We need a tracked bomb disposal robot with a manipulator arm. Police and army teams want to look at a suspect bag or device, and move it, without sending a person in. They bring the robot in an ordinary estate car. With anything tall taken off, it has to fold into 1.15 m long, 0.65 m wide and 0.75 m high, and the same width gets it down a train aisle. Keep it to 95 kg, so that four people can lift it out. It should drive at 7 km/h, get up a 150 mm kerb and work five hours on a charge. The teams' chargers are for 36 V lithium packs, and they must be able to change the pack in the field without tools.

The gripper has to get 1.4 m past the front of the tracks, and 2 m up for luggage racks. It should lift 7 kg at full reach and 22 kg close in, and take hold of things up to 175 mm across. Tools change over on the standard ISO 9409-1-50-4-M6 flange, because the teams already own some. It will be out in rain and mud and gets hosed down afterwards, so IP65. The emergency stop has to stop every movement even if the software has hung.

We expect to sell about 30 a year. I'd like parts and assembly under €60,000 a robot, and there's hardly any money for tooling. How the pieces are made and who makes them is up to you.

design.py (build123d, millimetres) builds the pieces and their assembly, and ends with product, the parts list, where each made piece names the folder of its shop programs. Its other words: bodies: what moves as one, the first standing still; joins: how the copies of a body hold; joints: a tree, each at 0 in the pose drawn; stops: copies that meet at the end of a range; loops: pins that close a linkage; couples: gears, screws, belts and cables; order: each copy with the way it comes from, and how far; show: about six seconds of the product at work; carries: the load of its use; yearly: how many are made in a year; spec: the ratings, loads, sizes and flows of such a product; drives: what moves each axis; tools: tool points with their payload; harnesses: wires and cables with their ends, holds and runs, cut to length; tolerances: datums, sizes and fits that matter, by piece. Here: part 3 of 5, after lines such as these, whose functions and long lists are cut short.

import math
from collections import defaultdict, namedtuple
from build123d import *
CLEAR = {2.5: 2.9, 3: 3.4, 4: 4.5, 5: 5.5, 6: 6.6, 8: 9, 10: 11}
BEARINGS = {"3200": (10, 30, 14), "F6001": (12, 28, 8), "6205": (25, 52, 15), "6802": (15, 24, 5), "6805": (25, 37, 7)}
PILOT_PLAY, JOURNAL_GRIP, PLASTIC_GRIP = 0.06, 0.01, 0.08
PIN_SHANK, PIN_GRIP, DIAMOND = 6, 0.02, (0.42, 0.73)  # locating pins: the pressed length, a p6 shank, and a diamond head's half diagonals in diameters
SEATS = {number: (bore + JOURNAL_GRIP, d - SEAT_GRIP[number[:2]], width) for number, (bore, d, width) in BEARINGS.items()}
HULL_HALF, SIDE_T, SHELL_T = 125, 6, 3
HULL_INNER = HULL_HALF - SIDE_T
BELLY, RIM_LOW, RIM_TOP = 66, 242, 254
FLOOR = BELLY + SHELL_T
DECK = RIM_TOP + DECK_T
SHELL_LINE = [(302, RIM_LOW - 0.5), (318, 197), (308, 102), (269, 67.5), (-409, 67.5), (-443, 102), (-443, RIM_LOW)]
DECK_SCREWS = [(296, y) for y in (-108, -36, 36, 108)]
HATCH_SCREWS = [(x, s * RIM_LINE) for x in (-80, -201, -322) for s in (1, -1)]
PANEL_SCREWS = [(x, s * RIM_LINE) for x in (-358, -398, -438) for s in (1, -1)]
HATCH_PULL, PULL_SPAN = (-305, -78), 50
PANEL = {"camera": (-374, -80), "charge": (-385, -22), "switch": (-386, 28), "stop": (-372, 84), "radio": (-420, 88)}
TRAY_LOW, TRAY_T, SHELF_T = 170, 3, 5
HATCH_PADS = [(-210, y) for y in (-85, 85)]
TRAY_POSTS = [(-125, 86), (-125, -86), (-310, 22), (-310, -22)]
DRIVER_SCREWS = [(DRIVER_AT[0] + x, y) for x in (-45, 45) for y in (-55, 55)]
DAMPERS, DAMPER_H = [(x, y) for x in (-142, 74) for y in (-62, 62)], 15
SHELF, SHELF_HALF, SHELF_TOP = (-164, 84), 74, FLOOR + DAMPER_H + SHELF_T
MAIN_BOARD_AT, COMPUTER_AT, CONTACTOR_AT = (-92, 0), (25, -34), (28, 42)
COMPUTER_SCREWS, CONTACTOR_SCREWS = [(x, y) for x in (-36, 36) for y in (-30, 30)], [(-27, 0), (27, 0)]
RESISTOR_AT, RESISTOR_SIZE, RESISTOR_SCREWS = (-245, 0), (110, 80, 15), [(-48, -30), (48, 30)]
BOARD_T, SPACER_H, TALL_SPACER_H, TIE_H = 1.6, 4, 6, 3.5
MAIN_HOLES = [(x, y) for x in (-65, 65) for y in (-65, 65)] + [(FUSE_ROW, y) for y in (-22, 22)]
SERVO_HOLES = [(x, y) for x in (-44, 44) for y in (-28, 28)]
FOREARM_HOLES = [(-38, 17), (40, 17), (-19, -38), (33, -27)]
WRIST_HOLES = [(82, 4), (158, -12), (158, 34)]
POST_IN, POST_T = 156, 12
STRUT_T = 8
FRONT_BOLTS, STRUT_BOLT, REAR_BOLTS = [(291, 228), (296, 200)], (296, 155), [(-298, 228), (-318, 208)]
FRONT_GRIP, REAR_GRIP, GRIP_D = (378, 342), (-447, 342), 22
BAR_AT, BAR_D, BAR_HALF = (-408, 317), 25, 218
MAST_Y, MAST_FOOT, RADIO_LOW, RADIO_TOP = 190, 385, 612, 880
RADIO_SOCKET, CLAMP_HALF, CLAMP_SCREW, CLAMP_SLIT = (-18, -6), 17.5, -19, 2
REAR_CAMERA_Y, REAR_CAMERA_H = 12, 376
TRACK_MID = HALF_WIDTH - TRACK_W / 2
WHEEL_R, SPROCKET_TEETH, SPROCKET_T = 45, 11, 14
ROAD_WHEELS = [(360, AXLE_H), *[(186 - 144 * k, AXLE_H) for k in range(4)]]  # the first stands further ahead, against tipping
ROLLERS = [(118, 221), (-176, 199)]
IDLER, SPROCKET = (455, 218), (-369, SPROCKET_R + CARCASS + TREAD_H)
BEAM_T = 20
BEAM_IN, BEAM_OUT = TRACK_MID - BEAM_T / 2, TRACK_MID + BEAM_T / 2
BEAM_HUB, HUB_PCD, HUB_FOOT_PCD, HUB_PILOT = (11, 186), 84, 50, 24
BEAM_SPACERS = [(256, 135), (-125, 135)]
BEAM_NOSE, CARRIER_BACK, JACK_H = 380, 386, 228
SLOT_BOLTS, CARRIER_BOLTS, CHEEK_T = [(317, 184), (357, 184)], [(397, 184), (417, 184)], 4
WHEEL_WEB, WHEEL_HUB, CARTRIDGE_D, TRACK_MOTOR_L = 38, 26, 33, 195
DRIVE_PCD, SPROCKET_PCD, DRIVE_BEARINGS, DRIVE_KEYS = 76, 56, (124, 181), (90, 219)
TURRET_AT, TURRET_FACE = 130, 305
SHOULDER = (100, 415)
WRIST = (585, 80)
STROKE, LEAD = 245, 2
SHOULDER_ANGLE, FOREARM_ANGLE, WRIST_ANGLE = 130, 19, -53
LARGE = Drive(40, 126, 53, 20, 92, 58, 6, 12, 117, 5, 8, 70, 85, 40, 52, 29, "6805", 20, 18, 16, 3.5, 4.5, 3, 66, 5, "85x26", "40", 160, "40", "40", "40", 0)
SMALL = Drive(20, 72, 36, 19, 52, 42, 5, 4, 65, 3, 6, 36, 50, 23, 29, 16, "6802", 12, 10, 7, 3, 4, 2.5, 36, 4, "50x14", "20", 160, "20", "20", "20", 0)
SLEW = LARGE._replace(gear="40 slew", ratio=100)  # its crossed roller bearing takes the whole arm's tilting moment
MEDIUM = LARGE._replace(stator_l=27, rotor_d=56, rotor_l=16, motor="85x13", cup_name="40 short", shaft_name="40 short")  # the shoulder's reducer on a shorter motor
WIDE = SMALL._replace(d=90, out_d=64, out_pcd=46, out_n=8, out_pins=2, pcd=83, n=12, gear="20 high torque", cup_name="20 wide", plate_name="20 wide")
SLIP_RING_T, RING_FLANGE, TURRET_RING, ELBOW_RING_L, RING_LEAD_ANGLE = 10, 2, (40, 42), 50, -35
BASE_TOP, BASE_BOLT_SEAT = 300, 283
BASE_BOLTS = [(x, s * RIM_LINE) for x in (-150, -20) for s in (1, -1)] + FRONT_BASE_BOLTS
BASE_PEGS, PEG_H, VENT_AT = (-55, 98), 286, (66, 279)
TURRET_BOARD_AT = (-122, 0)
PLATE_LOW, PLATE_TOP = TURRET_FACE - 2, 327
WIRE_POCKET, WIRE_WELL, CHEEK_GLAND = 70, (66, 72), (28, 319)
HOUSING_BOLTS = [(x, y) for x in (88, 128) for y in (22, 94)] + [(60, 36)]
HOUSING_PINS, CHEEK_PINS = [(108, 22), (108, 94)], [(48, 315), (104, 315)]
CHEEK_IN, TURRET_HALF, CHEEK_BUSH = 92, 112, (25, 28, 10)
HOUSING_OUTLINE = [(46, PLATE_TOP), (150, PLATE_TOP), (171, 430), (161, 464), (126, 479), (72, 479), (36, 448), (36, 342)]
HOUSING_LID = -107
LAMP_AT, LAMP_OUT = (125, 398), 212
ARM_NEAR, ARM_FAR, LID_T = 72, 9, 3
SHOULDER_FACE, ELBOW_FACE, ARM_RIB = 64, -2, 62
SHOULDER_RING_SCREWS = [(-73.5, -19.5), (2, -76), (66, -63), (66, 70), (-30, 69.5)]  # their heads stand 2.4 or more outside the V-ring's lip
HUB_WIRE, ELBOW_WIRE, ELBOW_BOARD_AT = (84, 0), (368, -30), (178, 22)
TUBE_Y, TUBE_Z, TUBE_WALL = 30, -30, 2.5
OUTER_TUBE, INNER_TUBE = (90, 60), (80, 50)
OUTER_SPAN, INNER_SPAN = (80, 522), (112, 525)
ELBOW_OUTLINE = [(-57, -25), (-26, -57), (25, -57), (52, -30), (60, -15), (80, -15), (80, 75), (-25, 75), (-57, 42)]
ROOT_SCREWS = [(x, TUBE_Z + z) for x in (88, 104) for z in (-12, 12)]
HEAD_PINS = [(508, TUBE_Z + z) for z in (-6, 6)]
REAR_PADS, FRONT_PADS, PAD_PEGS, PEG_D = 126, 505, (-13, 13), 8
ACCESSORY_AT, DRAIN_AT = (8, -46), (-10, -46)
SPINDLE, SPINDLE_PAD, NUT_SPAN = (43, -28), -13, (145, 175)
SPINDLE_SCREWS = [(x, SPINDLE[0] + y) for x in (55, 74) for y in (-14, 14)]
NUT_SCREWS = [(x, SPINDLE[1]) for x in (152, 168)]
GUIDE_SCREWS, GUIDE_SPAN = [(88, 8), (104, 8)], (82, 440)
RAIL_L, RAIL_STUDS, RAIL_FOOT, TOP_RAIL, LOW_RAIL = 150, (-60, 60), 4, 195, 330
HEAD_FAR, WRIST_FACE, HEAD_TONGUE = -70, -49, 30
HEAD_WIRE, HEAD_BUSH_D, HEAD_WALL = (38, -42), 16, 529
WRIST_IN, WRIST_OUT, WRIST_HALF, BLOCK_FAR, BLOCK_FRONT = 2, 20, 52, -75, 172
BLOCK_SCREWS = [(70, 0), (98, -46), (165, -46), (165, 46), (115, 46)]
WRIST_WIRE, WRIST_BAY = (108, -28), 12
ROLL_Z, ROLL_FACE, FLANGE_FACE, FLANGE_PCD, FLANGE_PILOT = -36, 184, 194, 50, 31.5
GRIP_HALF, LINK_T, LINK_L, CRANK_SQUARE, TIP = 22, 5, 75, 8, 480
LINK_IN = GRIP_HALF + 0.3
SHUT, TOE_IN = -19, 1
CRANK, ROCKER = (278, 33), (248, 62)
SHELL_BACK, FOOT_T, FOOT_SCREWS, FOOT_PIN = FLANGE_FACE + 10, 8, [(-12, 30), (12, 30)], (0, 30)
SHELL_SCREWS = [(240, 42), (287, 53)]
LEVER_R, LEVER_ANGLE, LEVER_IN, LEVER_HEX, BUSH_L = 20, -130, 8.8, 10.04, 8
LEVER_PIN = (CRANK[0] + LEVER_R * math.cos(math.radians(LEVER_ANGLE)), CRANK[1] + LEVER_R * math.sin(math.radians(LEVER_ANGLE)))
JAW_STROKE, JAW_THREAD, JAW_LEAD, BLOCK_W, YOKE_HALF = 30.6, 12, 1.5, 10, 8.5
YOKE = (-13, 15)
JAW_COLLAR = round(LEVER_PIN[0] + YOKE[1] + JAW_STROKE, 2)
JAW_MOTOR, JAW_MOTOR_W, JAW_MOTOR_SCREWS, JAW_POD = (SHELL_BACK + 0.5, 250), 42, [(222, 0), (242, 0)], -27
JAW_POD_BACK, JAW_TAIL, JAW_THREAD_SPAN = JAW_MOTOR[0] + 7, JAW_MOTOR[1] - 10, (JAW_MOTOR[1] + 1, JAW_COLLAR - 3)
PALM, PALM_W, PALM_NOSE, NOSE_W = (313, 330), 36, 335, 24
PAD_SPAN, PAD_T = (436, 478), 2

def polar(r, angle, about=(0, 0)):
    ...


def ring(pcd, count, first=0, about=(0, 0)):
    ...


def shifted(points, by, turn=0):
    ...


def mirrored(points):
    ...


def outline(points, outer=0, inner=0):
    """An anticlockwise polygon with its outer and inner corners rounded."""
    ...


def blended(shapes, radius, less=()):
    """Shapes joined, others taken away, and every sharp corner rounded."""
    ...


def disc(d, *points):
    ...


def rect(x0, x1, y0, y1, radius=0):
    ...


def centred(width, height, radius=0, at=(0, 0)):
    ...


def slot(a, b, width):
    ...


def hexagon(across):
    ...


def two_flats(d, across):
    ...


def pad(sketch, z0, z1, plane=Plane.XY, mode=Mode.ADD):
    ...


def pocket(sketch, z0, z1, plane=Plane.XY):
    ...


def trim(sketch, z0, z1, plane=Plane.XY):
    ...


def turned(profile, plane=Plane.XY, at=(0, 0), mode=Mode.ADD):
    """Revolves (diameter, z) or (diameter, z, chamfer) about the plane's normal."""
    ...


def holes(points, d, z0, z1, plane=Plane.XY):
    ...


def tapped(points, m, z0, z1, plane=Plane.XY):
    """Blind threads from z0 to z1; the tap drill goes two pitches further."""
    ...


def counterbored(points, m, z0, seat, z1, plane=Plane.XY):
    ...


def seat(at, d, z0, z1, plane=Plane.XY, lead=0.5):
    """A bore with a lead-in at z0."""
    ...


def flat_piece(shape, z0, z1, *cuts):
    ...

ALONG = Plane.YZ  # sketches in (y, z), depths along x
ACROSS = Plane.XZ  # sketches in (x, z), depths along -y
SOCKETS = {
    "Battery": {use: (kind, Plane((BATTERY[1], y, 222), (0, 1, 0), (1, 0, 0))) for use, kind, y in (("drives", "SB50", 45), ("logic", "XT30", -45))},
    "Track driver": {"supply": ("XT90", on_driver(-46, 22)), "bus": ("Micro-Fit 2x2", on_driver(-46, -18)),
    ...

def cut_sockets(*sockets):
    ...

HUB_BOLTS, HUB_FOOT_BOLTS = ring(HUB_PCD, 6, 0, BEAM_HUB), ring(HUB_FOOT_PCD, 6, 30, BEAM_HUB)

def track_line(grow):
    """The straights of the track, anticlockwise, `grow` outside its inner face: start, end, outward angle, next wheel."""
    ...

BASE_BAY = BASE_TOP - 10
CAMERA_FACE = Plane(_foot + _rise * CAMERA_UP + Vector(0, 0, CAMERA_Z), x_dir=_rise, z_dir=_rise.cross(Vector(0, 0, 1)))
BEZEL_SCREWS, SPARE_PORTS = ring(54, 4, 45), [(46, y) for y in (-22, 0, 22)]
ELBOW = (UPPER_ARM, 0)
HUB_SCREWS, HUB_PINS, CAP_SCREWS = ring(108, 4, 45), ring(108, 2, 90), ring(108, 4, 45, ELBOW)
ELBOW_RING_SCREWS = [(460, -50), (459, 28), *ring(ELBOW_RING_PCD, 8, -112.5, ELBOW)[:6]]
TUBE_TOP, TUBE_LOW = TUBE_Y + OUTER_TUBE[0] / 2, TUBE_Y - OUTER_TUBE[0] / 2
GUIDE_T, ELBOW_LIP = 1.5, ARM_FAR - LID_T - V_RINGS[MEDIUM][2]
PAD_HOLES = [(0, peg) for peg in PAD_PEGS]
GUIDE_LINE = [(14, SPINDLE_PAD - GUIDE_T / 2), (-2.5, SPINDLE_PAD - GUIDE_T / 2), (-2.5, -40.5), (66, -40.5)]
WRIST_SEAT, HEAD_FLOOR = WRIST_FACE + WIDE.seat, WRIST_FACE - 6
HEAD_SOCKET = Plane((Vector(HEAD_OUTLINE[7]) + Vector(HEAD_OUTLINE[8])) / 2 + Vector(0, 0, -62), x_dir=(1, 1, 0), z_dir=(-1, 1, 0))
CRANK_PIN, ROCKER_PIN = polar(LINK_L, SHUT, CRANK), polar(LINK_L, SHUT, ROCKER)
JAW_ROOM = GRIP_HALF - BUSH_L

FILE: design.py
def make_gripper_base():
    face = SHELL_BACK - FLANGE_FACE
    with BuildPart() as part:
        turned([(24, -4), (FLANGE_PILOT - PILOT_PLAY, -4, 0.5), (FLANGE_PILOT - PILOT_PLAY, 0), (78, 0, 0.5), (78, face, 0.5), (36, face), (36, 2), (24, 2)])
        pocket(rect(JAW_POD - 6, -10, -7, 7, 3.2), 1, face)  # way for the motor's plug
        counterbored(ring(FLANGE_PCD, 4, 45), 6, face, 3.5, 0)
        holes([(FLANGE_PCD / 2, 0)], 6, 0, 7)
        holes(FOOT_SCREWS + mirrored(FOOT_SCREWS), 5, 0, face)
        holes([FOOT_PIN, *mirrored([FOOT_PIN])], 6, face - 7, face)
    return part.part


def make_gripper_shell():
    half = [(PALM_NOSE - 1, 18), (PALM[1], 22), (313, 25), (305, 44), (290, 61), (258, 71), (236, 68), (226, 42), (SHELL_BACK, 38)]
    room = [(PALM[0] + 8, 11), (PALM[0] - 1, 11), (305, 31), (297, 41), (270, 45), (258, 29), (JAW_MOTOR[1] - 1, 29)]
    pivots, cranks, bay = [ROCKER, *mirrored([ROCKER])], [CRANK, *mirrored([CRANK])], JAW_MOTOR_W / 2
    with BuildPart() as part:
        pad(outline(mirrored(half) + half, 3, 8), 0, GRIP_HALF)
        pad(rect(SHELL_BACK, JAW_MOTOR[1] + 8, -bay - 4, bay + 4, 3), 0, bay + 4)
        pad(rect(SHELL_BACK, SHELL_BACK + FOOT_T, -17, 17), 0, FOOT_PIN[1] + 5)
        pocket(rect(SHELL_BACK - 5, JAW_MOTOR[1] + 4, -bay - 0.1, bay + 0.1, 3.2), 0, bay)
        pocket(rect(SHELL_BACK - 5, 234, JAW_POD - 6.5, 6.5 - JAW_POD, 3.2), 0, JAW_ROOM)
        pocket(outline(mirrored(room) + room, 3.2), 0, JAW_ROOM)
        pocket(rect(PALM[0], PALM[1] + 0.05, -PALM_W / 2 - 0.03, PALM_W / 2 + 0.03, 2.6), 0, PALM_W / 2)  # its end walls take the screw's thrust
        pocket(rect(PALM[1] - 5, PALM_NOSE + 5, -NOSE_W / 2 - 0.1, NOSE_W / 2 + 0.1), 0, JAW_ROOM)
        pocket(rect(261, 303, -12, 12, 5.5), JAW_ROOM, GRIP_HALF - 3)  # lightening; the floor beside it keeps the lever pins in
        holes([(271, y) for y in (-55, 55)], 14, 0, GRIP_HALF - 3)
        holes(pivots, 24, 0, JAW_ROOM)
        holes(cranks, 12, 0, GRIP_HALF)
        holes(pivots, 6, 0, GRIP_HALF)
        counterbored(SHELL_SCREWS, 4, GRIP_HALF, GRIP_HALF - 5, 0)
        holes(mirrored(SHELL_SCREWS), 4, 0, GRIP_HALF)
        holes(JAW_MOTOR_SCREWS, CLEAR[3], bay, bay + 4)
        holes(FOOT_SCREWS, CLEAR[5], SHELL_BACK, SHELL_BACK + FOOT_T, ALONG)
        holes([FOOT_PIN], 6, SHELL_BACK, SHELL_BACK + FOOT_T, ALONG)
    return part.part


def make_palm():
    _, race, width = SEATS["3200"]
    with BuildPart() as part:
        pad(rect(*PALM, -PALM_W / 2, PALM_W / 2, 2.7), -PALM_W / 2, PALM_W / 2)
        pad(centred(NOSE_W, 2 * JAW_ROOM - 0.2), PALM[1], PALM_NOSE, ALONG)
        seat((0, 0), race, PALM[0], PALM[0] + width, ALONG, 0.25)
        holes([(0, 0)], 24, PALM[0], PALM[0] + width + 0.5, ALONG)
        holes([(0, 0)], 18, PALM[0], PALM_NOSE - 2.5, ALONG)
    return part.part


def make_jaw_motor():  # a flat motor and a spur gearhead, with the driver at their side
    with BuildPart() as part:
        pad(centred(JAW_MOTOR_W, JAW_MOTOR_W, 4), *JAW_MOTOR, ALONG)
        pad(rect(JAW_POD - 6, 0, -13, 13, 1), JAW_POD_BACK, 230, ALONG)
        holes([(0, 0)], 14.1, JAW_MOTOR[1] - 12, JAW_MOTOR[1], ALONG)
        for side in (1, -1):
            holes(JAW_MOTOR_SCREWS, 3, side * JAW_MOTOR_W / 2, side * (JAW_MOTOR_W / 2 - 7))
        cut_sockets(*SOCKETS["Jaw motor"].values())
    return part.part


def make_jaw_motor_shaft():  # hollow: the screw floats in it, and no thrust reaches the gearhead
    return flat_piece(disc(14), JAW_MOTOR[1] - 11.9, JAW_MOTOR[1], two_flats(8.1, 6.6))


def make_jaw_screw():  # M12 x 1.5 in bronze: at 2.5 degrees of lead it locks itself
    journal, _, width = SEATS["3200"]
    (start, relief), end = JAW_THREAD_SPAN, PALM[0] + width - 0.2
    with BuildPart() as part:
        turned([(0, JAW_TAIL), (8, JAW_TAIL, 0.5), (8, start), (JAW_THREAD, start, 0.8), (JAW_THREAD, relief), (10, relief), (10, JAW_COLLAR),
                (15, JAW_COLLAR), (15, PALM[0]), (journal, PALM[0]), (journal, end, 0.4), (0, end)])
        tapped([(0, 0)], 5, end, end - 10)
        for side in (1, -1):
            pocket(rect(-5, 5, side * 3.25, side * 5), JAW_TAIL, start - 0.5)
    return part.part


def make_yoke():  # the screw's nut, with a slot for each crank
    back, front = YOKE
    half = [(front, 10), (front - 5.5, 26.5), (back, 26.5)]
    with BuildPart() as part:
        pad(outline(mirrored(half) + half, 2), -YOKE_HALF, YOKE_HALF)
        for side in (1, -1):
            pocket(rect(-BLOCK_W / 2, BLOCK_W / 2, side * 7.6, side * 35, 2.6), -YOKE_HALF, YOKE_HALF)
        holes([(0, 0)], JAW_THREAD, back, front, ALONG)
    return part.part


def make_yoke_block():
    return flat_piece(centred(BLOCK_W - 0.05, BLOCK_W - 0.05, 2), -YOKE_HALF, YOKE_HALF, disc(6.1))


def make_crank_lever():
    with BuildPart() as part:
        with BuildSketch():
            add(disc(20))
            add(disc(12, polar(LEVER_R, LEVER_ANGLE - SHUT)))
            make_hull()
        extrude(amount=LINK_T)
        pocket(hexagon(LEVER_HEX), 0, LINK_T)
        holes([polar(LEVER_R, LEVER_ANGLE - SHUT)], 6, 0, LINK_T)
    return part.part


def make_crank_shaft():
    end, hub = LINK_IN + LINK_T - 0.2, LEVER_IN + LINK_T
    with BuildPart() as part:
        turned([(0, -end), (9.95, -end, 0.3), (9.95, -hub), (12, -hub), (12, hub), (9.95, hub), (9.95, end, 0.3), (0, end)])
        trim(hexagon(10), -end, end)
        for side in (1, -1):
            tapped([(0, 0)], 4, side * end, side * (end - 9))
            pocket(blended([disc(16)], 0, [centred(CRANK_SQUARE - 0.04, CRANK_SQUARE - 0.04)]), side * LINK_IN, side * end)
    return part.part


def make_crank_link():
    with BuildPart() as part:
        with BuildSketch():
            add(disc(19))
            add(disc(13, (LINK_L, 0)))
            make_hull()
        extrude(amount=LINK_T)
        pocket(centred(CRANK_SQUARE, CRANK_SQUARE), 0, LINK_T)
        holes([(LINK_L, 0)], 6, 0, LINK_T)
    return part.part


def make_rocker_link():
    return flat_piece(slot((0, 0), (LINK_L, 0), 13), 0, LINK_T, disc(6, (0, 0), (LINK_L, 0)))


def make_link_pin():
    out = LINK_IN + LINK_T
    with BuildPart() as part:
        turned([(0, -out - 2.5), (5.96, -out - 2.5, 0.4), (5.96, -out - 0.85), (5, -out - 0.85), (5, -out - 0.05), (5.96, -out - 0.05),
                (5.96, out), (10, out), (10, out + 2.5, 0.6), (0, out + 2.5)])
    return part.part


def make_pin_clip():
    return flat_piece(disc(11), 0, 0.7, disc(5), outline([(0, -2), (6, -2.6), (6, 2.6), (0, 2)]))


FINGER_BACK = ((372, 63), (TIP - 2, 13))
PAD_FACE = Pos(PAD_SPAN[1], 0) * Rot(0, 0, -TOE_IN) * Pos(-PAD_SPAN[1], PAD_T)  # toed in: the tips meet first, whatever play the pins have


def make_finger():
    knee, tip = (Vector(p) for p in FINGER_BACK)
    slope = (tip - knee).normalized()
    plan = [(TIP + 5, 11), (388, 14), (360, GRIP_HALF), (295, GRIP_HALF)]
    heel = [(310, 39), (315, 29.5), (330, 27), (340, 16), (341, 1.5), (358, 1.5), (359, 26), (374, 42), (388, 39)]
    face = [tuple(point(PAD_FACE, x, 0)[:2]) for x in (432, TIP)]
    with BuildPart() as part:
        pad(outline([*heel, *face, *FINGER_BACK[::-1], (315, 47)], 3, 8), -GRIP_HALF, GRIP_HALF)
        trim(outline(mirrored(plan) + plan, 0, 30), -70, 0, ACROSS)
        pocket(outline([(280, -13), (354, -13), (374, -7.5), (374, 7.5), (354, 13), (280, 13)], 7.5), -70, 0, ACROSS)
        holes([CRANK_PIN, ROCKER_PIN], 6, -GRIP_HALF, GRIP_HALF)
        holes([(x, 0) for x in range(22, 100, 15)], 9, -4, 0, Plane(knee, x_dir=slope, z_dir=Vector(0, 0, 1).cross(slope)))
    return part.part


def make_finger_pad():
    return flat_piece(rect(*PAD_SPAN, -11, 11, 2), 0, PAD_T)


# ---------------------------------------------------------------- frames
PLAN = Location(Plane((0, 0, 0), x_dir=(0, -1, 0), z_dir=(0, 0, 1)))
SIDE = PLAN * Location(ACROSS)
TURRET_PLAN, TURRET_SIDE = PLAN * Pos(TURRET_AT, 0), SIDE * Pos(TURRET_AT, 0)
ARM_FRAME = TURRET_SIDE * Pos(*SHOULDER) * Rot(0, 0, SHOULDER_ANGLE)
FOLDED_BY, BENT_BY = FOREARM_ANGLE - SHOULDER_ANGLE, WRIST_ANGLE - FOREARM_ANGLE
FOREARM_FRAME = ARM_FRAME * Pos(*ELBOW) * Rot(0, 0, FOLDED_BY)
WRIST_FRAME = FOREARM_FRAME * Pos(*WRIST) * Rot(0, 0, BENT_BY)
HAND_FRAME = WRIST_FRAME * Pos(0, 0, ROLL_Z)
UP, DOWN, AHEAD, BACK, LEFT, RIGHT = (0, 0, 1), (0, 0, -1), (1, 0, 0), (-1, 0, 0), (0, 1, 0), (0, -1, 0)
WELL_ANGLE, DUCT_ANGLE = (math.degrees(math.atan2(y, x)) for x, y in (WIRE_WELL, WRIST_WIRE))
SIDES = {"right": 1, "left": -1}


def spot(at, z, way=1, plane=Plane.XY, turn=0):
    """A place on a plane, with its Z along the plane's normal or against it."""
    return Location(plane) * Pos(*at, z) * Rot(0, 0, turn) * Rot(0 if way > 0 else 180, 0, 0)


def point(frame, *at):
    return [round(v, 3) for v in (frame * Pos(*at)).position]


def heading(frame, way):
    return [round(v, 6) for v in (frame * Pos(*way)).position - frame.position]


# ---------------------------------------------------------------- putting it together
places, standard, ties, bodies = defaultdict(list), {}, {}, {"hull": []}
joins, joints, couples, loops, drives, stops = [], [], [], [], [], []
SCREWS = {"Cap screw": "ISO4762", "Button screw": "ISO7380", "Set screw": "ISO4026", "Hex bolt": "ISO4017"}


class Bench:
    """A sub-assembly: it records where each copy stands, on which body, and the order in which they go on."""

    def __init__(self, name, body, frame):
        self.name, self.body, self.frame, self.steps = name, body, frame, []

    def copy(self, piece, place=Location(), body=None):
        places[piece].append(self.frame * place)
        name = f"{piece}-{len(places[piece])}"
        bodies.setdefault(body or self.body, []).append(name)
        return name

    def step(self, names, way=UP, travel=60, path=None, **words):
        if path:
            words["path"] = [heading(self.frame, move) for move in path]
        elif "in_place" not in words:
            words.update({"from": heading(self.frame, way), "travel": travel})
        self.steps.append({"put": list(names), **words})
        return names

    def put(self, piece, place=Location(), way=UP, travel=60, body=None, join=None, **words):
        name, = self.step([self.copy(piece, place, body)], way, travel, **words)
        if join:
            joins.append([name, *join])
        return name

    def several(self, piece, points, z, way=1, plane=Plane.XY, travel=30, path=None):
        return self.step([self.copy(piece, spot(at, z, way, plane)) for at in points], tuple(plane.z_dir * way), travel, path)

    def screws(self, m, length, points, z, way=1, plane=Plane.XY, kind="Cap screw", path=None):
        piece = f"{kind} M{m}x{length}"
        standard[piece] = {"bought": f"{SCREWS[kind]} M{m}x{length}", "finish": "stainless steel" if kind == "Button screw" else "zinc steel"}
        return self.several(piece, points, z, way, plane, length + 4, path)

    def buttons(self, *args):
        return self.screws(*args, kind="Button screw")

    def dowels(self, d, length, points, z, host, way=1, plane=Plane.XY, depth=PIN_SHANK):
        """Dowels pressed `depth` into the face at z."""
        piece = f"Dowel {d}x{length}"
        standard[piece] = {"bought": f"ISO2338 {d}x{length}"}
        joins.extend([pin, host, "press"] for pin in self.several(piece, points, z - way * depth, way, plane, length + 10))

    def diamond_pins(self, d, length, points, z, host, way=1, plane=Plane.XY, centre=(0, 0)):
        """Pins pressed into the face at z, each relieved towards the pilot or round dowel at `centre`."""
        piece = f"Diamond pin {d}x{length}"
        standard[piece] = {"bought": f"hardened and ground diamond dowel pin {d} x {length}, shank p6, head {d - PILOT_PLAY:g}", "grams": round(d * d * length / 190, 1),
                           "finish": "steel", "material": "steel"}
        turns = [math.degrees(math.atan2(y - centre[1], x - centre[0])) for x, y in points]
        pins = [self.copy(piece, spot(at, z - way * PIN_SHANK, way, plane, turn)) for at, turn in zip(points, turns)]
        joins.extend([pin, host, "press"] for pin in self.step(pins, tuple(plane.z_dir * way), length + 10))

    def pin_pair(self, d, length, points, *place):
        """A round dowel and a diamond pin, where no pilot locates the piece."""
        self.dowels(d, length, points[:1], *place)
        self.diamond_pins(d, length, points[1:], *place, centre=points[0])

    def bearing(self, number, place, outer_body, inner_body, way, travel=40):
        rings = [self.copy(f"Bearing {number} {part}", place, body) for part, body in (("outer", outer_body), ("inner", inner_body))]
        return self.step(rings, way, travel)

    def board(self, piece, place, points, lift=SPACER_H):
        """A board on spacers over the face at `place`."""
        self.several("Board spacer" if lift == SPACER_H else "Tall board spacer", points, 0, 1, Plane(place))
        name = self.put(piece, place * Pos(0, 0, lift), heading(place, UP))
        self.screws(3, lift + 6, points, lift + BOARD_T, 1, Plane(place))
        return name

    def tie(self, name, host, place):
        """A tie mount stuck on the face at `place`; its wires run along X."""
        ties[name] = self.put("Tie mount", place, heading(place, UP), 20, join=(host, "glue"))

    def take(self, other, way=UP, travel=120, **words):
        self.steps.append({"group": other.name, "steps": other.steps})
        self.step(["@" + other.name], way, travel, **words)


def hinge(name, on, moves, frame, **words):
    joints.append({"name": name, "type": "hinge", "on": on, "moves": moves, "at": point(frame, 0, 0, 0), "axis": heading(frame, UP), **words})


Fitted = namedtuple("Fitted", "drive frame stator brake encoder")
fitted, TIE_ANGLE = {}, -25

def fit_drive(link, host, joint, d, place, moves, sense, clocked=0, lip=-2, slip_ring=None, **rating):
    """Builds a joint drive on the bench, and screws it into its host. clocked: how far its output is turned; lip: where its V-ring runs."""
    frame, fixed, spinning = link.frame * place, link.body, f"{joint} rotor"
    width, bore = BEARINGS[d.bearing][2], BEARINGS[d.bearing][0]
    unit, core, lid = Bench(f"{joint} drive", fixed, frame), Bench(spinning, spinning, frame), Bench(f"{joint} bearing plate", fixed, frame)
    cup = unit.put(f"Motor cup {d.cup_name}")
    rear = unit.bearing(d.bearing, Pos(0, 0, -d.cup_floor - width), fixed, spinning, UP, 60)
    winding = unit.put(f"Stator {d.motor}", join=(cup, "glue"))
    shaft = core.put(f"Rotor shaft {d.shaft_name}")
    magnets = core.put(f"Rotor {d.motor}", travel=80, join=(shaft, "glue"))
    unit.take(core)
    plate = lid.put(f"Bearing plate {d.plate_name}")
    front = lid.bearing(d.bearing, Pos(0, 0, -d.length - 1 - width), fixed, spinning, DOWN)
    unit.take(lid)
    case, output, wave = unit.step([unit.copy(f"Reducer case {d.gear}"), unit.copy(f"Reducer output {d.gear}", Rot(0, 0, clocked), moves),
                                    unit.copy(f"Wave generator {d.gear}", body=spinning)])
    stopper, hub = unit.step([unit.copy(f"Brake {bore}", Pos(0, 0, -d.cup_end)), unit.copy(f"Brake hub {bore}", Pos(0, 0, -d.cup_end), spinning)], DOWN)
    unit.screws(d.brake_m, 20, d.brake_holes, -d.brake_end, -1)
    unit.put(f"Tube guide {bore}", Pos(0, 0, -d.brake_end), DOWN, join=(stopper, "glue"))
    tube = unit.put(f"Wire tube {d.shaft_name}", way=DOWN, travel=140, body=moves, join=(output, "glue"))
    reader, scale_ring = unit.step([unit.copy(f"Encoder {bore}", Pos(0, 0, -d.brake_end)), unit.copy(f"Encoder ring {bore}", Pos(0, 0, -d.brake_end), moves)], DOWN)
    flange = 0
    if slip_ring:
        _, wiper = unit.step([unit.copy(slip_ring, Pos(0, 0, -d.end)), unit.copy(f"{slip_ring} rotor", Pos(0, 0, -d.end), moves)], DOWN, 80)
        joins.append([wiper, tube, "glue"])
        flange = SLIP_RING_T if d is SMALL else RING_FLANGE
    unit.screws(2.5, 10 + flange, d.reader_holes, -d.end - flange, -1)
    joins.extend([[rear[0], cup, "press"], [front[0], plate, "press"], [rear[1], shaft, "press"], [front[1], shaft, "press"],
                  [wave, shaft, "glue"], [hub, shaft, "glue"], [scale_ring, tube, "glue"]])
    if d is LARGE:
        unit.tie(joint, reader, spot(polar(26, TIE_ANGLE), -d.end, -1, turn=TIE_ANGLE))
    link.diamond_pins(d.pin_d, 20, d.pin_holes, -d.seat, host, 1, Plane(place))
    link.take(unit, heading(place, UP), 140)
    link.screws(d.m, 10 * d.m, d.case_holes, -d.step, 1, Plane(place))
    if d is not SLEW:
        link.put(f"Joint seal {d.cup_name}", place * Pos(0, 0, lip), heading(place, UP), 80, join=(host if d is LARGE else case, "press"))
    hinge(spinning, fixed, spinning, frame * Pos(0, 0, -d.seat))
    couples.append({"follows": spinning, "drive": joint, "ratio": sense * d.ratio, "between": [wave, output], "unit": True})
    drives.append({"joint": joint, "by": [winding, magnets], "brake": True, **rating})
    fitted[joint] = Fitted(d, frame, winding, stopper, reader)


def fit_wheels(bench, holder, name, at, side):
    """A pair of wheels on a live axle, in a bench whose Z = 0 is the middle of the track."""
    inside = WHEEL_HUB - BEARINGS["F6001"][2]
    cartridge = bench.put("Bearing cartridge", spot(at, 0, side), (0, 0, side), join=(holder, "press"))
    rings = [bench.bearing("F6001", spot(at, s * inside, s), "hull", name, (0, 0, s)) for s in (1, -1)]
    outer = bench.put("Wheel", spot(at, 0, side), (0, 0, side), body=name)
    axle = bench.put("Wheel axle", spot(at, 0, side), (0, 0, side), 120, name, (outer, "press"))
    bench.put("Wheel", spot(at, 0, -side), (0, 0, -side), body=name, join=(axle, "press"))
    bench.put("Flange nut", spot(at, -side * WHEEL_WEB, -side), (0, 0, -side), 30, name)  # seats on the axle's shoulder, and spares the balls
    joins.extend([ring_name, mate, "press"] for pair in rings for ring_name, mate in zip(pair, (cartridge, axle)))
    hinge(name, "hull", name, bench.frame * spot(at, 0, -1))
    return outer


robot = Bench("robot", "hull", PLAN)


def fit_hull():
    robot.frame = PLAN
    shell = robot.put("Hull shell")
    walls = []
    for name, s in SIDES.items():
        side = Bench(f"{name} hull side", "hull", SIDE)
        wall = side.put("Hull side", Pos(0, 0, s * (HULL_HALF - SIDE_T / 2) - SIDE_T / 2))
        clinched = [*side.several("Clinch nut M6", HUB_FOOT_BOLTS + [STRUT_BOLT], s * HULL_INNER, -s),
                    *side.several("Clinch nut M8", FRONT_BOLTS + REAR_BOLTS, s * HULL_INNER, -s),
                    *side.several("Stud M10x25", BEAM_SPACERS, s * HULL_INNER, s, path=[(0, 0, -40 * s)])]
        robot.take(side, (0, -s, 0), 60)
        joins.extend([[wall, shell, "weld"], *([fastener, wall, "press"] for fastener in clinched)])  # TIG
        walls.append(wall)
    rim = robot.put("Hull rim", join=(shell, "weld"))
    joins.extend([rim, wall, "weld"] for wall in walls)


def fit_handles():
    robot.frame = SIDE
    for name, s in SIDES.items():
        out = (0, 0, s)
        robot.put("Front block", Pos(0, 0, min(s * HULL_HALF, s * (POST_IN - STRUT_T))), out)
        robot.put(f"{name.title()} strut", Pos(0, 0, s * (POST_IN - STRUT_T / 2)) * Rot(-90, 0, 0), out)
        robot.screws(6, 45, [STRUT_BOLT], s * POST_IN, s)
        robot.put("Rear block", Pos(0, 0, min(s * HULL_HALF, s * POST_IN)), out)
        for post, grip, bolts in (("Front post", FRONT_GRIP, FRONT_BOLTS), ("Rear post", REAR_GRIP, REAR_BOLTS)):
            robot.put(post, Pos(0, 0, min(s * POST_IN, s * (POST_IN + POST_T))), out)
            robot.buttons(8, 55, bolts, s * (POST_IN + POST_T), s)
            robot.put("Grip", spot(grip, s * (POST_IN + POST_T), s), out)
            robot.buttons(8, 25, [grip], s * POST_IN, -s)


def fit_rear_bar():
    robot.frame = SIDE
    robot.put("Bar mount", Pos(*BAR_AT, -REAR_CAMERA_Y) * Rot(-90, 0, 0), LEFT)
    bar = robot.put("Rear bar", Pos(*BAR_AT), UP, 520, join=("Bar mount-1", "clamp"))  # the bought mount's split clamp is drawn as a closed ring
    robot.screws(6, 45, [(BAR_AT[0], -POST_IN - POST_T / 2)], -REAR_GRIP[1], -1, ACROSS, "Hex bolt")  # pins the bar against the mast's moment
    robot.screws(6, 12, [(BAR_AT[0], POST_IN + POST_T / 2)], -BAR_AT[1] - BAR_D / 2 - 12, -1, ACROSS, "Set screw")
    robot.put("Bar end", spot(BAR_AT, POST_IN + POST_T), UP, 150, join=(bar, "glue"))
    robot.put("Mast clamp", spot(BAR_AT, -MAST_Y), DOWN, 150, join=(bar, "clamp"))
    robot.screws(8, 35, [(BAR_AT[1] + CLAMP_SCREW, -MAST_Y)], BAR_AT[0] - CLAMP_HALF, -1, ALONG)
    robot.put("Tube plug", spot(BAR_AT, -BAR_HALF, -1), DOWN, join=(bar, "press"))


def fit_running_gear(name, s):
    robot.frame, out, joint = SIDE, (0, 0, s), f"{name} track"
    axis = spot(SPROCKET, 0, s)
    turning = axis * Rot(0, 0, s * track_line(0)[0][2])
    final = Bench(f"{name} final drive", "hull", SIDE)
    robot.put("Beam hub", spot(BEAM_HUB, 0, s), out, 200)
    robot.screws(6, 20, HUB_FOOT_BOLTS, s * (HULL_HALF + 9), s, path=[(0, 0, 120 * s)])
    robot.several("Beam spacer", BEAM_SPACERS, 0, s, travel=200)

    housing = final.put("Drive housing", axis)
    outer = final.bearing("6205", axis * Pos(0, 0, DRIVE_BEARINGS[1]), "hull", joint, out)
    final.put("Shaft seal", axis * Pos(0, 0, 198), out, join=(housing, "press"))
    final.put("Drive sleeve", axis, (0, 0, -s), 80, joint)
    inner = final.bearing("6205", axis * Pos(0, 0, DRIVE_BEARINGS[0]), "hull", joint, (0, 0, -s))
    shaft = final.put("Drive shaft", turning, (0, 0, -s), 140, joint)
    for z in DRIVE_KEYS:
        final.put("Key 8x7x25", turning * spot((0, z), 8.5, 1, ALONG, 90), heading(turning, AHEAD), body=joint, join=(shaft, "press"))
    joins.extend([ring_name, mate, "press"] for pair in (inner, outer) for ring_name, mate in zip(pair, (housing, shaft)))
    motor = robot.step([robot.copy("Track motor", axis), robot.copy("Track motor output", turning, joint)], path=[(0, 0, -22 * s), (85, 0, 0), (0, 300, 0)])
    robot.take(final, out, 240)
    robot.screws(6, 25, ring(DRIVE_PCD, 4, 45, SPROCKET), s * 133, s)
    robot.body = joint
    robot.put("Sprocket hub", turning, out)
    sprocket = robot.put("Sprocket", turning * Pos(0, 0, TRACK_MID), out)
    robot.screws(6, 25, ring(SPROCKET_PCD, 6), TRACK_MID + SPROCKET_T / 2, 1, Plane(turning))
    robot.put("Shaft washer", axis * Pos(0, 0, TRACK_MID + SPROCKET_T / 2), out)
    robot.screws(8, 20, [SPROCKET], s * (TRACK_MID + SPROCKET_T / 2 + 5), s)
    robot.body = "hull"
    hinge(joint, "hull", joint, SIDE * spot(SPROCKET, s * 160, -1))
    drives.append({"joint": joint, "by": motor, "rated": 21, "peak": 60, "speed": 1210, "brake": True})

    unit = Bench(f"{name} track unit", "hull", SIDE * Pos(0, 0, s * TRACK_MID))
    beam = unit.put("Track beam")
    carrier = unit.put("Idler carrier", way=AHEAD)
    for z in (BEAM_T / 2, -BEAM_T / 2 - CHEEK_T):
        unit.put("Tension cheek", Pos(0, 0, z), (0, 0, math.copysign(1, z)))
    unit.screws(6, 35, SLOT_BOLTS + CARRIER_BOLTS, s * (BEAM_T / 2 + CHEEK_T), s)
    unit.several("Lock nut M6", SLOT_BOLTS + CARRIER_BOLTS, -s * (BEAM_T / 2 + CHEEK_T), -s)
    unit.several("Nut M8", [(JACK_H, 0)], 358, -1, ALONG)
    unit.screws(8, 60, [(JACK_H, 0)], CARRIER_BACK - 60, -1, ALONG, "Hex bolt")
    stations = [*((f"road wheel {k}", at, beam) for k, at in enumerate(ROAD_WHEELS, 1)), *((f"roller {k}", at, beam) for k, at in enumerate(ROLLERS, 1)), ("idler", IDLER, carrier)]
    wheels = {f"{name} {station}": fit_wheels(unit, holder, f"{name} {station}", at, s) for station, at, holder in stations}
    robot.take(unit, path=[(0, 0, 0.5 * s), (30, 0, 0), (0, 0, 160 * s)])
    robot.screws(10, 40, BEAM_SPACERS, s * BEAM_OUT, s)
    cap = robot.put("Hub cap", spot(BEAM_HUB, s * BEAM_OUT, s), out)
    robot.screws(6, 60, HUB_BOLTS, s * (BEAM_OUT + 29), s)
    robot.put("Hub plate", spot(BEAM_HUB, s * BEAM_OUT, s), out, join=(cap, "glue"))
    track = robot.put("Track", Pos(0, 0, s * TRACK_MID), in_place="wound")  # endless: hung on while the idler carrier is unbolted
    couples.extend({"follows": follower, "drive": joint, "between": [wheel, sprocket], "belt": track} for follower, wheel in wheels.items())


def fit_electrics():
    robot.frame = PLAN
    robot.put("Track driver", Pos(0, 0, FLOOR), travel=300)
    robot.buttons(5, 12, DRIVER_SCREWS, BELLY, -1)
    robot.put("Brake resistor", spot(RESISTOR_AT, FLOOR), path=[(0, 0, 2), (128, 0, 0), (0, 0, 100), (-60, 0, 0), (0, 0, 200)])
    robot.buttons(4, 10, shifted(RESISTOR_SCREWS, RESISTOR_AT), BELLY, -1)
    for k, (side, s) in enumerate(SIDES.items(), 1):
        for name, x in (("motor", -85), ("driver", 40)):
            robot.tie(f"{side} {name}", f"Hull side-{k}", spot((x, 125), s * HULL_INNER, -s, ACROSS))
    robot.several("Tray post", TRAY_POSTS, FLOOR, travel=300)
    robot.buttons(5, 12, TRAY_POSTS, BELLY, -1)
    for name, x in (("middle", -200), ("rear", -260)):
        robot.tie(name, "Hull side-2", spot((x, 204), -HULL_INNER, 1, ACROSS))
    robot.tie("tail", "Hull shell-1", spot((20, 200), SHELL_LINE[-1][0] + SHELL_T / 2, 1, ALONG))
    shelf = Bench("board shelf", "hull", PLAN)
    plate = shelf.put("Board shelf")
    shelf.several("Damper", DAMPERS, SHELF_TOP - SHELF_T, -1)
    shelf.buttons(4, 10, DAMPERS, SHELF_TOP)
    shelf.tie("bus", plate, spot((40, 13), SHELF_TOP))
    shelf.board("Main board", spot(MAIN_BOARD_AT, SHELF_TOP), MAIN_HOLES)
    for piece, at, screws in (("Computer", COMPUTER_AT, COMPUTER_SCREWS), ("Contactor", CONTACTOR_AT, CONTACTOR_SCREWS)):
        shelf.put(piece, spot(at, SHELF_TOP))
        shelf.screws(4, 8, shifted(screws, at), SHELF_TOP + 3)
    robot.take(shelf, path=[(0, 0, 90), (-160, 0, 0), (0, 0, 200)])  # through the battery hatch
    robot.buttons(4, 8, DAMPERS, BELLY, -1)
    for gasket in ("Deck gasket", "Hatch gasket", "Panel gasket"):
        robot.put(gasket, travel=120, join=("Hull rim-1", "glue"))
    panel = Bench("rear panel", "hull", PLAN)
    panel.put("Rear panel")
    panel.put("Main switch", spot(PANEL["switch"], DECK))
    panel.step([panel.copy(piece, spot(PANEL["stop"], DECK)) for piece in ("Stop button", "Stop knob")])
    panel.several("Panel nut M22", [PANEL["switch"], PANEL["stop"]], RIM_TOP, -1, travel=40)
    panel.several("Panel socket", [PANEL["camera"], PANEL["radio"]], DECK)
    panel.put("Charge inlet", spot(PANEL["charge"], DECK))
    panel.several("Panel nut M16", [PANEL[use] for use in ("camera", "charge", "radio")], RIM_TOP, -1)
    panel.put("Socket cap", spot(PANEL["charge"], DECK))
    robot.take(panel, UP, 60)
    robot.buttons(5, 10, PANEL_SCREWS, DECK)


def close_hull():
    robot.frame = PLAN
    robot.put("Battery tray", travel=200)
    robot.buttons(5, 12, TRAY_POSTS, TRAY_LOW + TRAY_T)
    robot.put("Battery", travel=200)
    hatch = Bench("hatch", "hull", PLAN)
    lid = hatch.put("Battery hatch")
    for at in HATCH_PADS:
        hatch.put("Hatch pad", Pos(*at), DOWN, join=(lid, "glue"))
    hatch.put("Hatch pull", spot(HATCH_PULL, DECK))
    hatch.buttons(4, 10, shifted([(-PULL_SPAN / 2, 0), (PULL_SPAN / 2, 0)], HATCH_PULL), RIM_TOP, -1)
    robot.take(hatch)
    robot.several("Thumb screw", HATCH_SCREWS, DECK)
    robot.put("Front deck")
    robot.buttons(5, 10, DECK_SCREWS, DECK)


def fit_lamp(bench, s):
    place, out = spot(LAMP_AT, s * TURRET_HALF, s), (0, 0, s)
    bench.put("Lamp foot", place, out)
    bench.put("Lamp knuckle", place, out)
    bench.step([bench.copy(piece, spot(LAMP_AT, s * LAMP_OUT, s)) for piece in ("Lamp", "Lamp lens")], out)
    bench.screws(8, 60, [LAMP_AT], -s * HOUSING_LID, -s)


def fit_turret():
    base = Bench("turret base", "hull", TURRET_PLAN)
    block = base.put("Turret base")
    base.put("Base gasket", way=DOWN, join=(block, "glue"))
    fit_drive(base, block, "turret", SLEW, spot((0, 0), TURRET_FACE, turn=180), "turret", -1, slip_ring="Turret slip ring", rated=190, peak=370, speed=25)
    base.put("Slew seal", join=(block, "press"))
    base.board("Servo board", spot(TURRET_BOARD_AT, BASE_BAY, -1, turn=90), SERVO_HOLES)
    base.put("Vent", spot(VENT_AT, 145, 1, ALONG), AHEAD)
    for s in SIDES.values():
        pegs = [(x, PEG_H) for x in BASE_PEGS]
        base.several("Arm peg", pegs, s * 123, s, ACROSS)
        base.screws(8, 40, pegs, s * 153, s, ACROSS)
    robot.frame = TURRET_PLAN
    robot.take(base, UP, 200)
    robot.screws(6, 40, BASE_BOLTS, BASE_BOLT_SEAT)
    hinge("turret", "hull", "turret", TURRET_PLAN * Pos(0, 0, TURRET_FACE - 15), range=[-160, 160])

    top = Bench("turret", "turret", TURRET_PLAN)
    plate = top.put("Turret plate")
    top.put("Seal sleeve", way=DOWN, join=(plate, "glue"))
    top.put("Duct lid", join=(plate, "glue"))
    top.pin_pair(6, 12, HOUSING_PINS, PLATE_TOP, plate)
    top.pin_pair(6, 12, CHEEK_PINS, CHEEK_IN, plate, 1, ACROSS)
    housing = top.put("Shoulder housing", Location(ACROSS))
    top.screws(8, 25, HOUSING_BOLTS, PLATE_LOW + 10, -1)
    top.frame, ahead = TURRET_SIDE, tuple(CAMERA_FACE.z_dir)
    top.tie("well", housing, spot((364, -48), HOUSING_OUTLINE[-1][0] + 5, 1, ALONG))  # behind the shoulder lid
    fit_drive(top, housing, "shoulder", LARGE, spot(SHOULDER, SHOULDER_FACE, turn=90), "upper arm", -1, SHOULDER_ANGLE - 90, ARM_FAR - LID_T - SHOULDER_FACE,
              rated=316, peak=453, speed=12)
    top.put("Drive camera", Location(CAMERA_FACE), ahead)
    top.put("Camera bezel", Location(CAMERA_FACE), ahead)
    top.screws(3, 10, BEZEL_SCREWS, 5.5, 1, CAMERA_FACE)
    joins.extend([plug, housing, "glue"] for plug in top.several("Blanking plug", SPARE_PORTS, 0, 1, CAMERA_FACE))
    robot.body = "turret"
    robot.take(top)
    robot.screws(6, 16, SLEW.out_holes, TURRET_FACE + 7)


def fit_upper_arm():
    arm = Bench("upper arm", "upper arm", ARM_FRAME)
    trough = arm.put("Upper arm")
    arm.tie("hub", trough, spot((50, 0), ARM_NEAR))
    arm.tie("arm", trough, spot((290, 10), ARM_NEAR - 3.5, -1))
    arm.tie("duct", trough, spot((420, -29), ARM_NEAR, turn=7))
    arm.pin_pair(6, 12, HUB_PINS, ARM_NEAR, trough)
    fit_drive(arm, trough, "elbow", MEDIUM, spot(ELBOW, ELBOW_FACE, -1, turn=180), "forearm", 1, -FOLDED_BY, ELBOW_FACE - ELBOW_LIP, "Elbow slip ring",
              rated=190, peak=370, speed=18)
    arm.board("Servo board", spot(ELBOW_BOARD_AT, ARM_RIB, -1), SERVO_HOLES)
    arm.put("Shoulder ring", way=DOWN)
    arm.put("Elbow ring", way=DOWN)
    arm.buttons(4, 10, SHOULDER_RING_SCREWS + ELBOW_RING_SCREWS, ARM_FAR - LID_T, -1)
    robot.body, robot.frame = "upper arm", ARM_FRAME
    robot.take(arm, UP, 90)
    robot.screws(6, 18, LARGE.out_holes, ARM_NEAR)
    hinge("shoulder", "turret", "upper arm", ARM_FRAME * Pos(0, 0, SHOULDER_FACE - 15), range=[-SHOULDER_ANGLE, 180 - SHOULDER_ANGLE])


def pad_places(x, size, way):
    """The four places of pads on a tube's inner faces (way -1) or outer faces (way 1)."""
    return [spot((x, across), middle + s * (half - TUBE_WALL * (way < 0)), s * way, plane)
            for plane, across, middle, half in ((ACROSS, TUBE_Z, -TUBE_Y, size[0] / 2), (Plane.XY, TUBE_Y, TUBE_Z, size[1] / 2)) for s in (1, -1)]


def fit_slide(tube):
    """The inner tube goes in from the front, with its head, all pads and the wiper; a cord draws the loop's two plugs through the head."""
    inner = Bench("inner tube", "telescope", FOREARM_FRAME)
    slide = inner.put("Inner tube")
    inner.put("Tube wiper", spot((TUBE_Y, TUBE_Z), OUTER_SPAN[1], 1, ALONG), AHEAD, 30, "forearm", (tube, "glue"))
    end = Bench("wrist head", "telescope", FOREARM_FRAME)
    head = end.put("Wrist head", join=(slide, "glue"))
    end.put("Head socket", Location(HEAD_SOCKET), tuple(HEAD_SOCKET.z_dir))
    end.diamond_pins(WIDE.out_m, 12, shifted(WIDE.out_pin_holes, WRIST), WRIST_FACE, head, centre=WRIST)
    inner.take(end, AHEAD)
    for s in (1, -1):
        inner.dowels(6, 10, HEAD_PINS, s * INNER_TUBE[0] / 2 - TUBE_Y, head, s, ACROSS, 10.3)
    for place in pad_places(REAR_PADS, INNER_TUBE, 1):
        inner.put("Pad shim", place, heading(place, UP), 20)
        inner.put("Slide pad", place, heading(place, UP), 20, join=(slide, "press"))
    mouth = pad_places(FRONT_PADS, OUTER_TUBE, -1)
    for place in mouth:
        for piece in ("Mouth pad", "Pad shim"):
            inner.put(piece, place, heading(place, DOWN), 20, "forearm")
    robot.take(inner, AHEAD, 460)
    for place in mouth:
        joins.extend([peg, tube, "press"] for peg in robot.several("Pad peg", PAD_HOLES, -TUBE_WALL, -1, Plane(place)))
    robot.put("Cable bush", spot(HEAD_WIRE, HEAD_WALL, 1, ALONG), body="telescope", join=(head, "press"), path=[(8, 0, 0), (0, 0, -60)])
    return slide


def fit_forearm():
    robot.body, robot.frame = "forearm", FOREARM_FRAME
    root = robot.put("Elbow housing", way=DOWN)
    robot.screws(6, 16, MEDIUM.out_holes, -9, -1)
    outlet = spot(ACCESSORY_AT, -TUBE_TOP, -1, ACROSS)
    robot.put("Panel socket", outlet, LEFT)  # 12 V and CAN for what rides on the rail: a disruptor's firing unit, an X-ray set, sensors
    robot.put("Outlet cap", outlet * Pos(0, 0, 12), LEFT)
    robot.put("Drain vent", spot(DRAIN_AT, -ELBOW_OUTLINE[1][1], 1, ACROSS), RIGHT, 20)
    robot.board("Forearm board", spot((0, 0), SPINDLE_PAD, -1), mirrored(FOREARM_HOLES), TALL_SPACER_H)
    robot.tie("root", root, spot((70, -34), 4, -1, ACROSS))
    motor, screw, slider = robot.step([robot.copy("Spindle motor"), robot.copy("Lead screw", body="spindle"), robot.copy("Lead nut", body="telescope")], DOWN)
    robot.screws(4, 35, SPINDLE_SCREWS, SPINDLE_PAD - 29, -1)
    guide = robot.put("Wire guide", way=DOWN)
    robot.screws(3, 6, GUIDE_SCREWS, SPINDLE_PAD - GUIDE_T, -1, path=[(0, 0, -60)])
    for name, at, side in (("guide", (125, 20), 1), ("lane", (240, 20), 1), ("turn", (360, 20), 1), ("loop", (360, 6), -1)):
        robot.tie(name, guide, spot(at, GUIDE_LINE[-1][1] + side * GUIDE_T / 2, side))
    tubes = Bench("outer tube", "forearm", FOREARM_FRAME)
    tube, rails = tubes.put("Outer tube"), (("Accessory rail", TOP_RAIL, TUBE_TOP, -1), ("Rest pad", LOW_RAIL, TUBE_LOW, 1))
    for _, x, face, way in rails:
        studs = tubes.several("Stud M4x12", [(x + along, TUBE_Z) for along in RAIL_STUDS], -face - way * TUBE_WALL, way, ACROSS, path=[(0, 20 * way, 0), (-340, 0, 0)])
        joins.extend([stud, tube, "press"] for stud in studs)
    robot.take(tubes, AHEAD, 400)
    robot.buttons(5, 10, ROOT_SCREWS, -TUBE_TOP, -1, ACROSS)
    robot.buttons(5, 10, ROOT_SCREWS, -TUBE_LOW, 1, ACROSS)
    slide = fit_slide(tube)
    robot.body = "telescope"
    robot.buttons(4, 10, NUT_SCREWS, -TUBE_Y - INNER_TUBE[0] / 2, -1, ACROSS)
    robot.body = "forearm"
    for piece, x, face, way in rails:
        robot.several(piece, [(x, TUBE_Z)], -face, way, ACROSS)
        robot.several("Lock nut M4", [(x + along, TUBE_Z) for along in RAIL_STUDS], way * RAIL_FOOT - face, way, ACROSS)
    hinge("elbow", "upper arm", "forearm", FOREARM_FRAME * Pos(0, 0, ELBOW_FACE + 15), range=[-170 - FOLDED_BY, 90 - FOLDED_BY])
    joints.append({"name": "telescope", "type": "slide", "on": "forearm", "moves": "telescope", "at": point(FOREARM_FRAME, FRONT_PADS, TUBE_Y, TUBE_Z),
                   "axis": heading(FOREARM_FRAME, AHEAD), "range": [0, STROKE]})
    hinge("spindle", "forearm", "spindle", FOREARM_FRAME * spot(SPINDLE, 73, 1, ALONG))
    couples.append({"follows": "spindle", "drive": "telescope", "ratio": -360 / LEAD, "between": [screw, slider], "unit": True})
    stops.extend([{"joint": "telescope", "at": 0, "between": [slide, root]}, {"joint": "telescope", "at": STROKE, "between": [slider, screw]}])
    drives.append({"joint": "telescope", "by": [motor, screw], "rated": 600, "peak": 1200, "speed": 25})  # the screw locks itself


def fit_wrist():
    wrist, roll = Bench("wrist", "wrist", WRIST_FRAME), Bench("roll unit", "wrist", WRIST_FRAME)
    plate = wrist.put("Wrist plate")
    wrist.tie("wrist", plate, spot(polar(66, DUCT_ANGLE, (0, -3)), WRIST_OUT, turn=DUCT_ANGLE))
    fit_drive(wrist, plate, "wrist", WIDE, spot((0, 0), WRIST_FACE, -1), "telescope", -1, BENT_BY, rated=60, peak=120, speed=30)
    wrist.board("Wrist board", spot((0, 0), WRIST_BAY, -1), mirrored(WRIST_HOLES))
    robot.body, robot.frame = "telescope", FOREARM_FRAME
    robot.take(wrist)
    robot.several("Washer M5", shifted(WIDE.out_holes, WRIST), HEAD_FLOOR, -1)
    robot.screws(5, 16, shifted(WIDE.out_holes, WRIST), HEAD_FLOOR - 1, -1)  # 270 Nm by friction, before the two dowels bear
    fit_drive(roll, roll.put("Wrist block"), "hand roll", SMALL, spot((0, ROLL_Z), ROLL_FACE, 1, ALONG), "hand", -1, slip_ring="Slip ring", rated=34, peak=64, speed=36)
    robot.body, robot.frame = "wrist", WRIST_FRAME
    robot.take(roll, DOWN)  # all four plugs go on while the board lies open
    robot.screws(4, 25, BLOCK_SCREWS, WRIST_OUT - 5)
    hinge("wrist", "telescope", "wrist", WRIST_FRAME * Pos(0, 0, WRIST_FACE + 12), range=[-90 - BENT_BY, 90 - BENT_BY])
    hinge("hand roll", "wrist", "hand", HAND_FRAME * spot((0, 0), ROLL_FACE - 12, 1, ALONG))


def fit_pin(at, body):
    out = LINK_IN + LINK_T
    robot.put("Link pin", Pos(*at), travel=70, body=body)
    robot.put("Pin clip", spot(at, -out - 0.8, turn=180), AHEAD, 20, body)


def fit_gripper():
    robot.body, robot.frame = "hand", HAND_FRAME * Location(ALONG)
    robot.put("Tool flange", Pos(0, 0, ROLL_FACE))
    robot.screws(5, 12, SMALL.out_holes, ROLL_FACE + 4)
    mount = Bench("gripper base", "hand", robot.frame)
    base = mount.put("Gripper base", Pos(0, 0, FLANGE_FACE))
    mount.diamond_pins(6, 12, [(FLANGE_PCD / 2, 0)], FLANGE_FACE, base, -1)  # not in the flange, so that tools without a hole for it fit too
    robot.take(mount)
    robot.screws(6, 12, ring(FLANGE_PCD, 4, 45), FLANGE_FACE + 3.5)
    robot.dowels(6, 12, [FOOT_PIN, *mirrored([FOOT_PIN])], SHELL_BACK, base)

    hand, core, lid = (Bench(name, "hand", HAND_FRAME) for name in ("gripper", "jaw drive", "gripper lid"))
    cranks, jaws = [CRANK, *mirrored([CRANK])], {"upper": Location(), "lower": Rot(180, 0, 0)}
    for bench, place, s in ((hand, Rot(180, 0, 0), -1), (lid, Location(), 1)):
        shell = bench.put("Gripper shell", place)
        joins.extend([bush, shell, "press"] for bush in bench.several("Crank bush", cranks, s * JAW_ROOM, s))
    screw = core.put("Jaw screw", Location(ALONG), body="jaw screw")
    yoke = core.put("Yoke", Pos(LEVER_PIN[0], 0), BACK, body="yoke")
    outer, inner = core.bearing("3200", spot((0, 0), PALM[0], 1, ALONG), "hand", "jaw screw", AHEAD)  # takes the screw's thrust both ways
    core.body, face = "jaw screw", PALM[0] + BEARINGS["3200"][2]
    core.several("Thick washer M5", [(0, 0)], face, 1, ALONG)
    core.buttons(5, 10, [(0, 0)], face + 2, 1, ALONG)
    core.body = "hand"
    joins.extend([[inner, screw, "press"], [outer, core.put("Palm", way=AHEAD), "press"]])
    motor = core.step([core.copy("Jaw motor"), core.copy("Jaw motor shaft", Location(ALONG), "jaw screw")], BACK)
    for jaw, place in jaws.items():
        unit = Bench(f"{jaw} crank", f"{jaw} crank", HAND_FRAME * place)
        unit.put("Crank shaft", spot(CRANK, 0, turn=SHUT))
        lever = unit.put("Crank lever", spot(CRANK, -LEVER_IN - LINK_T, turn=SHUT), DOWN)
        pin = unit.put("Lever pin", spot(LEVER_PIN, -13), join=(lever, "press"))
        unit.put("Yoke block", Pos(*LEVER_PIN), body=f"{jaw} block")
        unit.put("Crank lever", spot(CRANK, LEVER_IN, turn=SHUT), join=(pin, "press"))
        core.take(unit, heading(place, LEFT), 40)
    hand.take(core)
    hand.screws(3, 10, JAW_MOTOR_SCREWS, -JAW_MOTOR_W / 2 - 4, -1)
    hand.take(lid)
    hand.screws(3, 10, JAW_MOTOR_SCREWS, JAW_MOTOR_W / 2 + 4)
    for s, points in ((1, SHELL_SCREWS), (-1, mirrored(SHELL_SCREWS))):
        hand.screws(4, 30, points, s * (GRIP_HALF - 5), s)
    robot.frame = HAND_FRAME
    robot.take(hand, AHEAD)
    robot.screws(5, 16, FOOT_SCREWS + mirrored(FOOT_SCREWS), SHELL_BACK + FOOT_T, 1, ALONG)
    joints.append({"name": "jaws", "type": "slide", "on": "hand", "moves": "yoke", "at": point(HAND_FRAME, LEVER_PIN[0], 0, 0),
                   "axis": heading(HAND_FRAME, AHEAD), "range": [0, JAW_STROKE]})
    hinge("jaw screw", "hand", "jaw screw", HAND_FRAME * spot((0, 0), PALM[0] + 7, 1, ALONG))
    for jaw, place in jaws.items():
        robot.frame = HAND_FRAME * place
        crank, rocker, finger = (f"{jaw} {link}" for link in ("crank", "rocker", "finger"))
        robot.body = crank
        for s in (1, -1):
            robot.put("Crank link", spot(CRANK, s * LINK_IN, s, turn=SHUT), (0, 0, s))
            robot.several("Wide washer M4", [CRANK], s * (LINK_IN + LINK_T), s)
            robot.buttons(4, 8, [CRANK], s * (LINK_IN + LINK_T + 1), s)
            robot.put("Rocker link", spot(ROCKER, s * LINK_IN, s, turn=SHUT), (0, 0, s), body=rocker)
        fit_pin(ROCKER, rocker)
        tip = Bench(finger, finger, robot.frame)
        tip.put("Finger pad", PAD_FACE * Location(ACROSS), RIGHT, join=(tip.put("Finger"), "glue"))
        robot.take(tip, AHEAD)
        for at in (CRANK_PIN, ROCKER_PIN):
            fit_pin(at, finger)
        hinge(crank, "hand", crank, robot.frame * Pos(*CRANK))
        joints.append({"name": f"{jaw} block", "type": "slide", "on": "yoke", "moves": f"{jaw} block", "at": point(robot.frame, *LEVER_PIN), "axis": heading(robot.frame, LEFT)})
        loops.append({"between": [f"{jaw} block", crank], "at": point(robot.frame, *LEVER_PIN), "axis": heading(robot.frame, UP)})
        hinge(rocker, "hand", rocker, robot.frame * Pos(*ROCKER))
        hinge(finger, crank, finger, robot.frame * Pos(*CRANK_PIN))
        loops.append({"between": [rocker, finger], "at": point(robot.frame, *ROCKER_PIN), "axis": heading(robot.frame, UP)})
    couples.append({"follows": "jaw screw", "drive": "jaws", "ratio": -360 / JAW_LEAD, "between": [screw, yoke]})
    stops.extend([{"joint": "jaws", "at": 0, "between": ["Finger pad-1", "Finger pad-2"]}, {"joint": "jaws", "at": JAW_STROKE, "between": [yoke, screw]}])
    drives.append({"joint": "jaws", "by": motor, "rated": 3200, "peak": 4600, "speed": 3})  # 49 and 70 Nm on the two cranks when shut: a grip of 340 and 495 N; for 22 kg the controller closes them at the peak
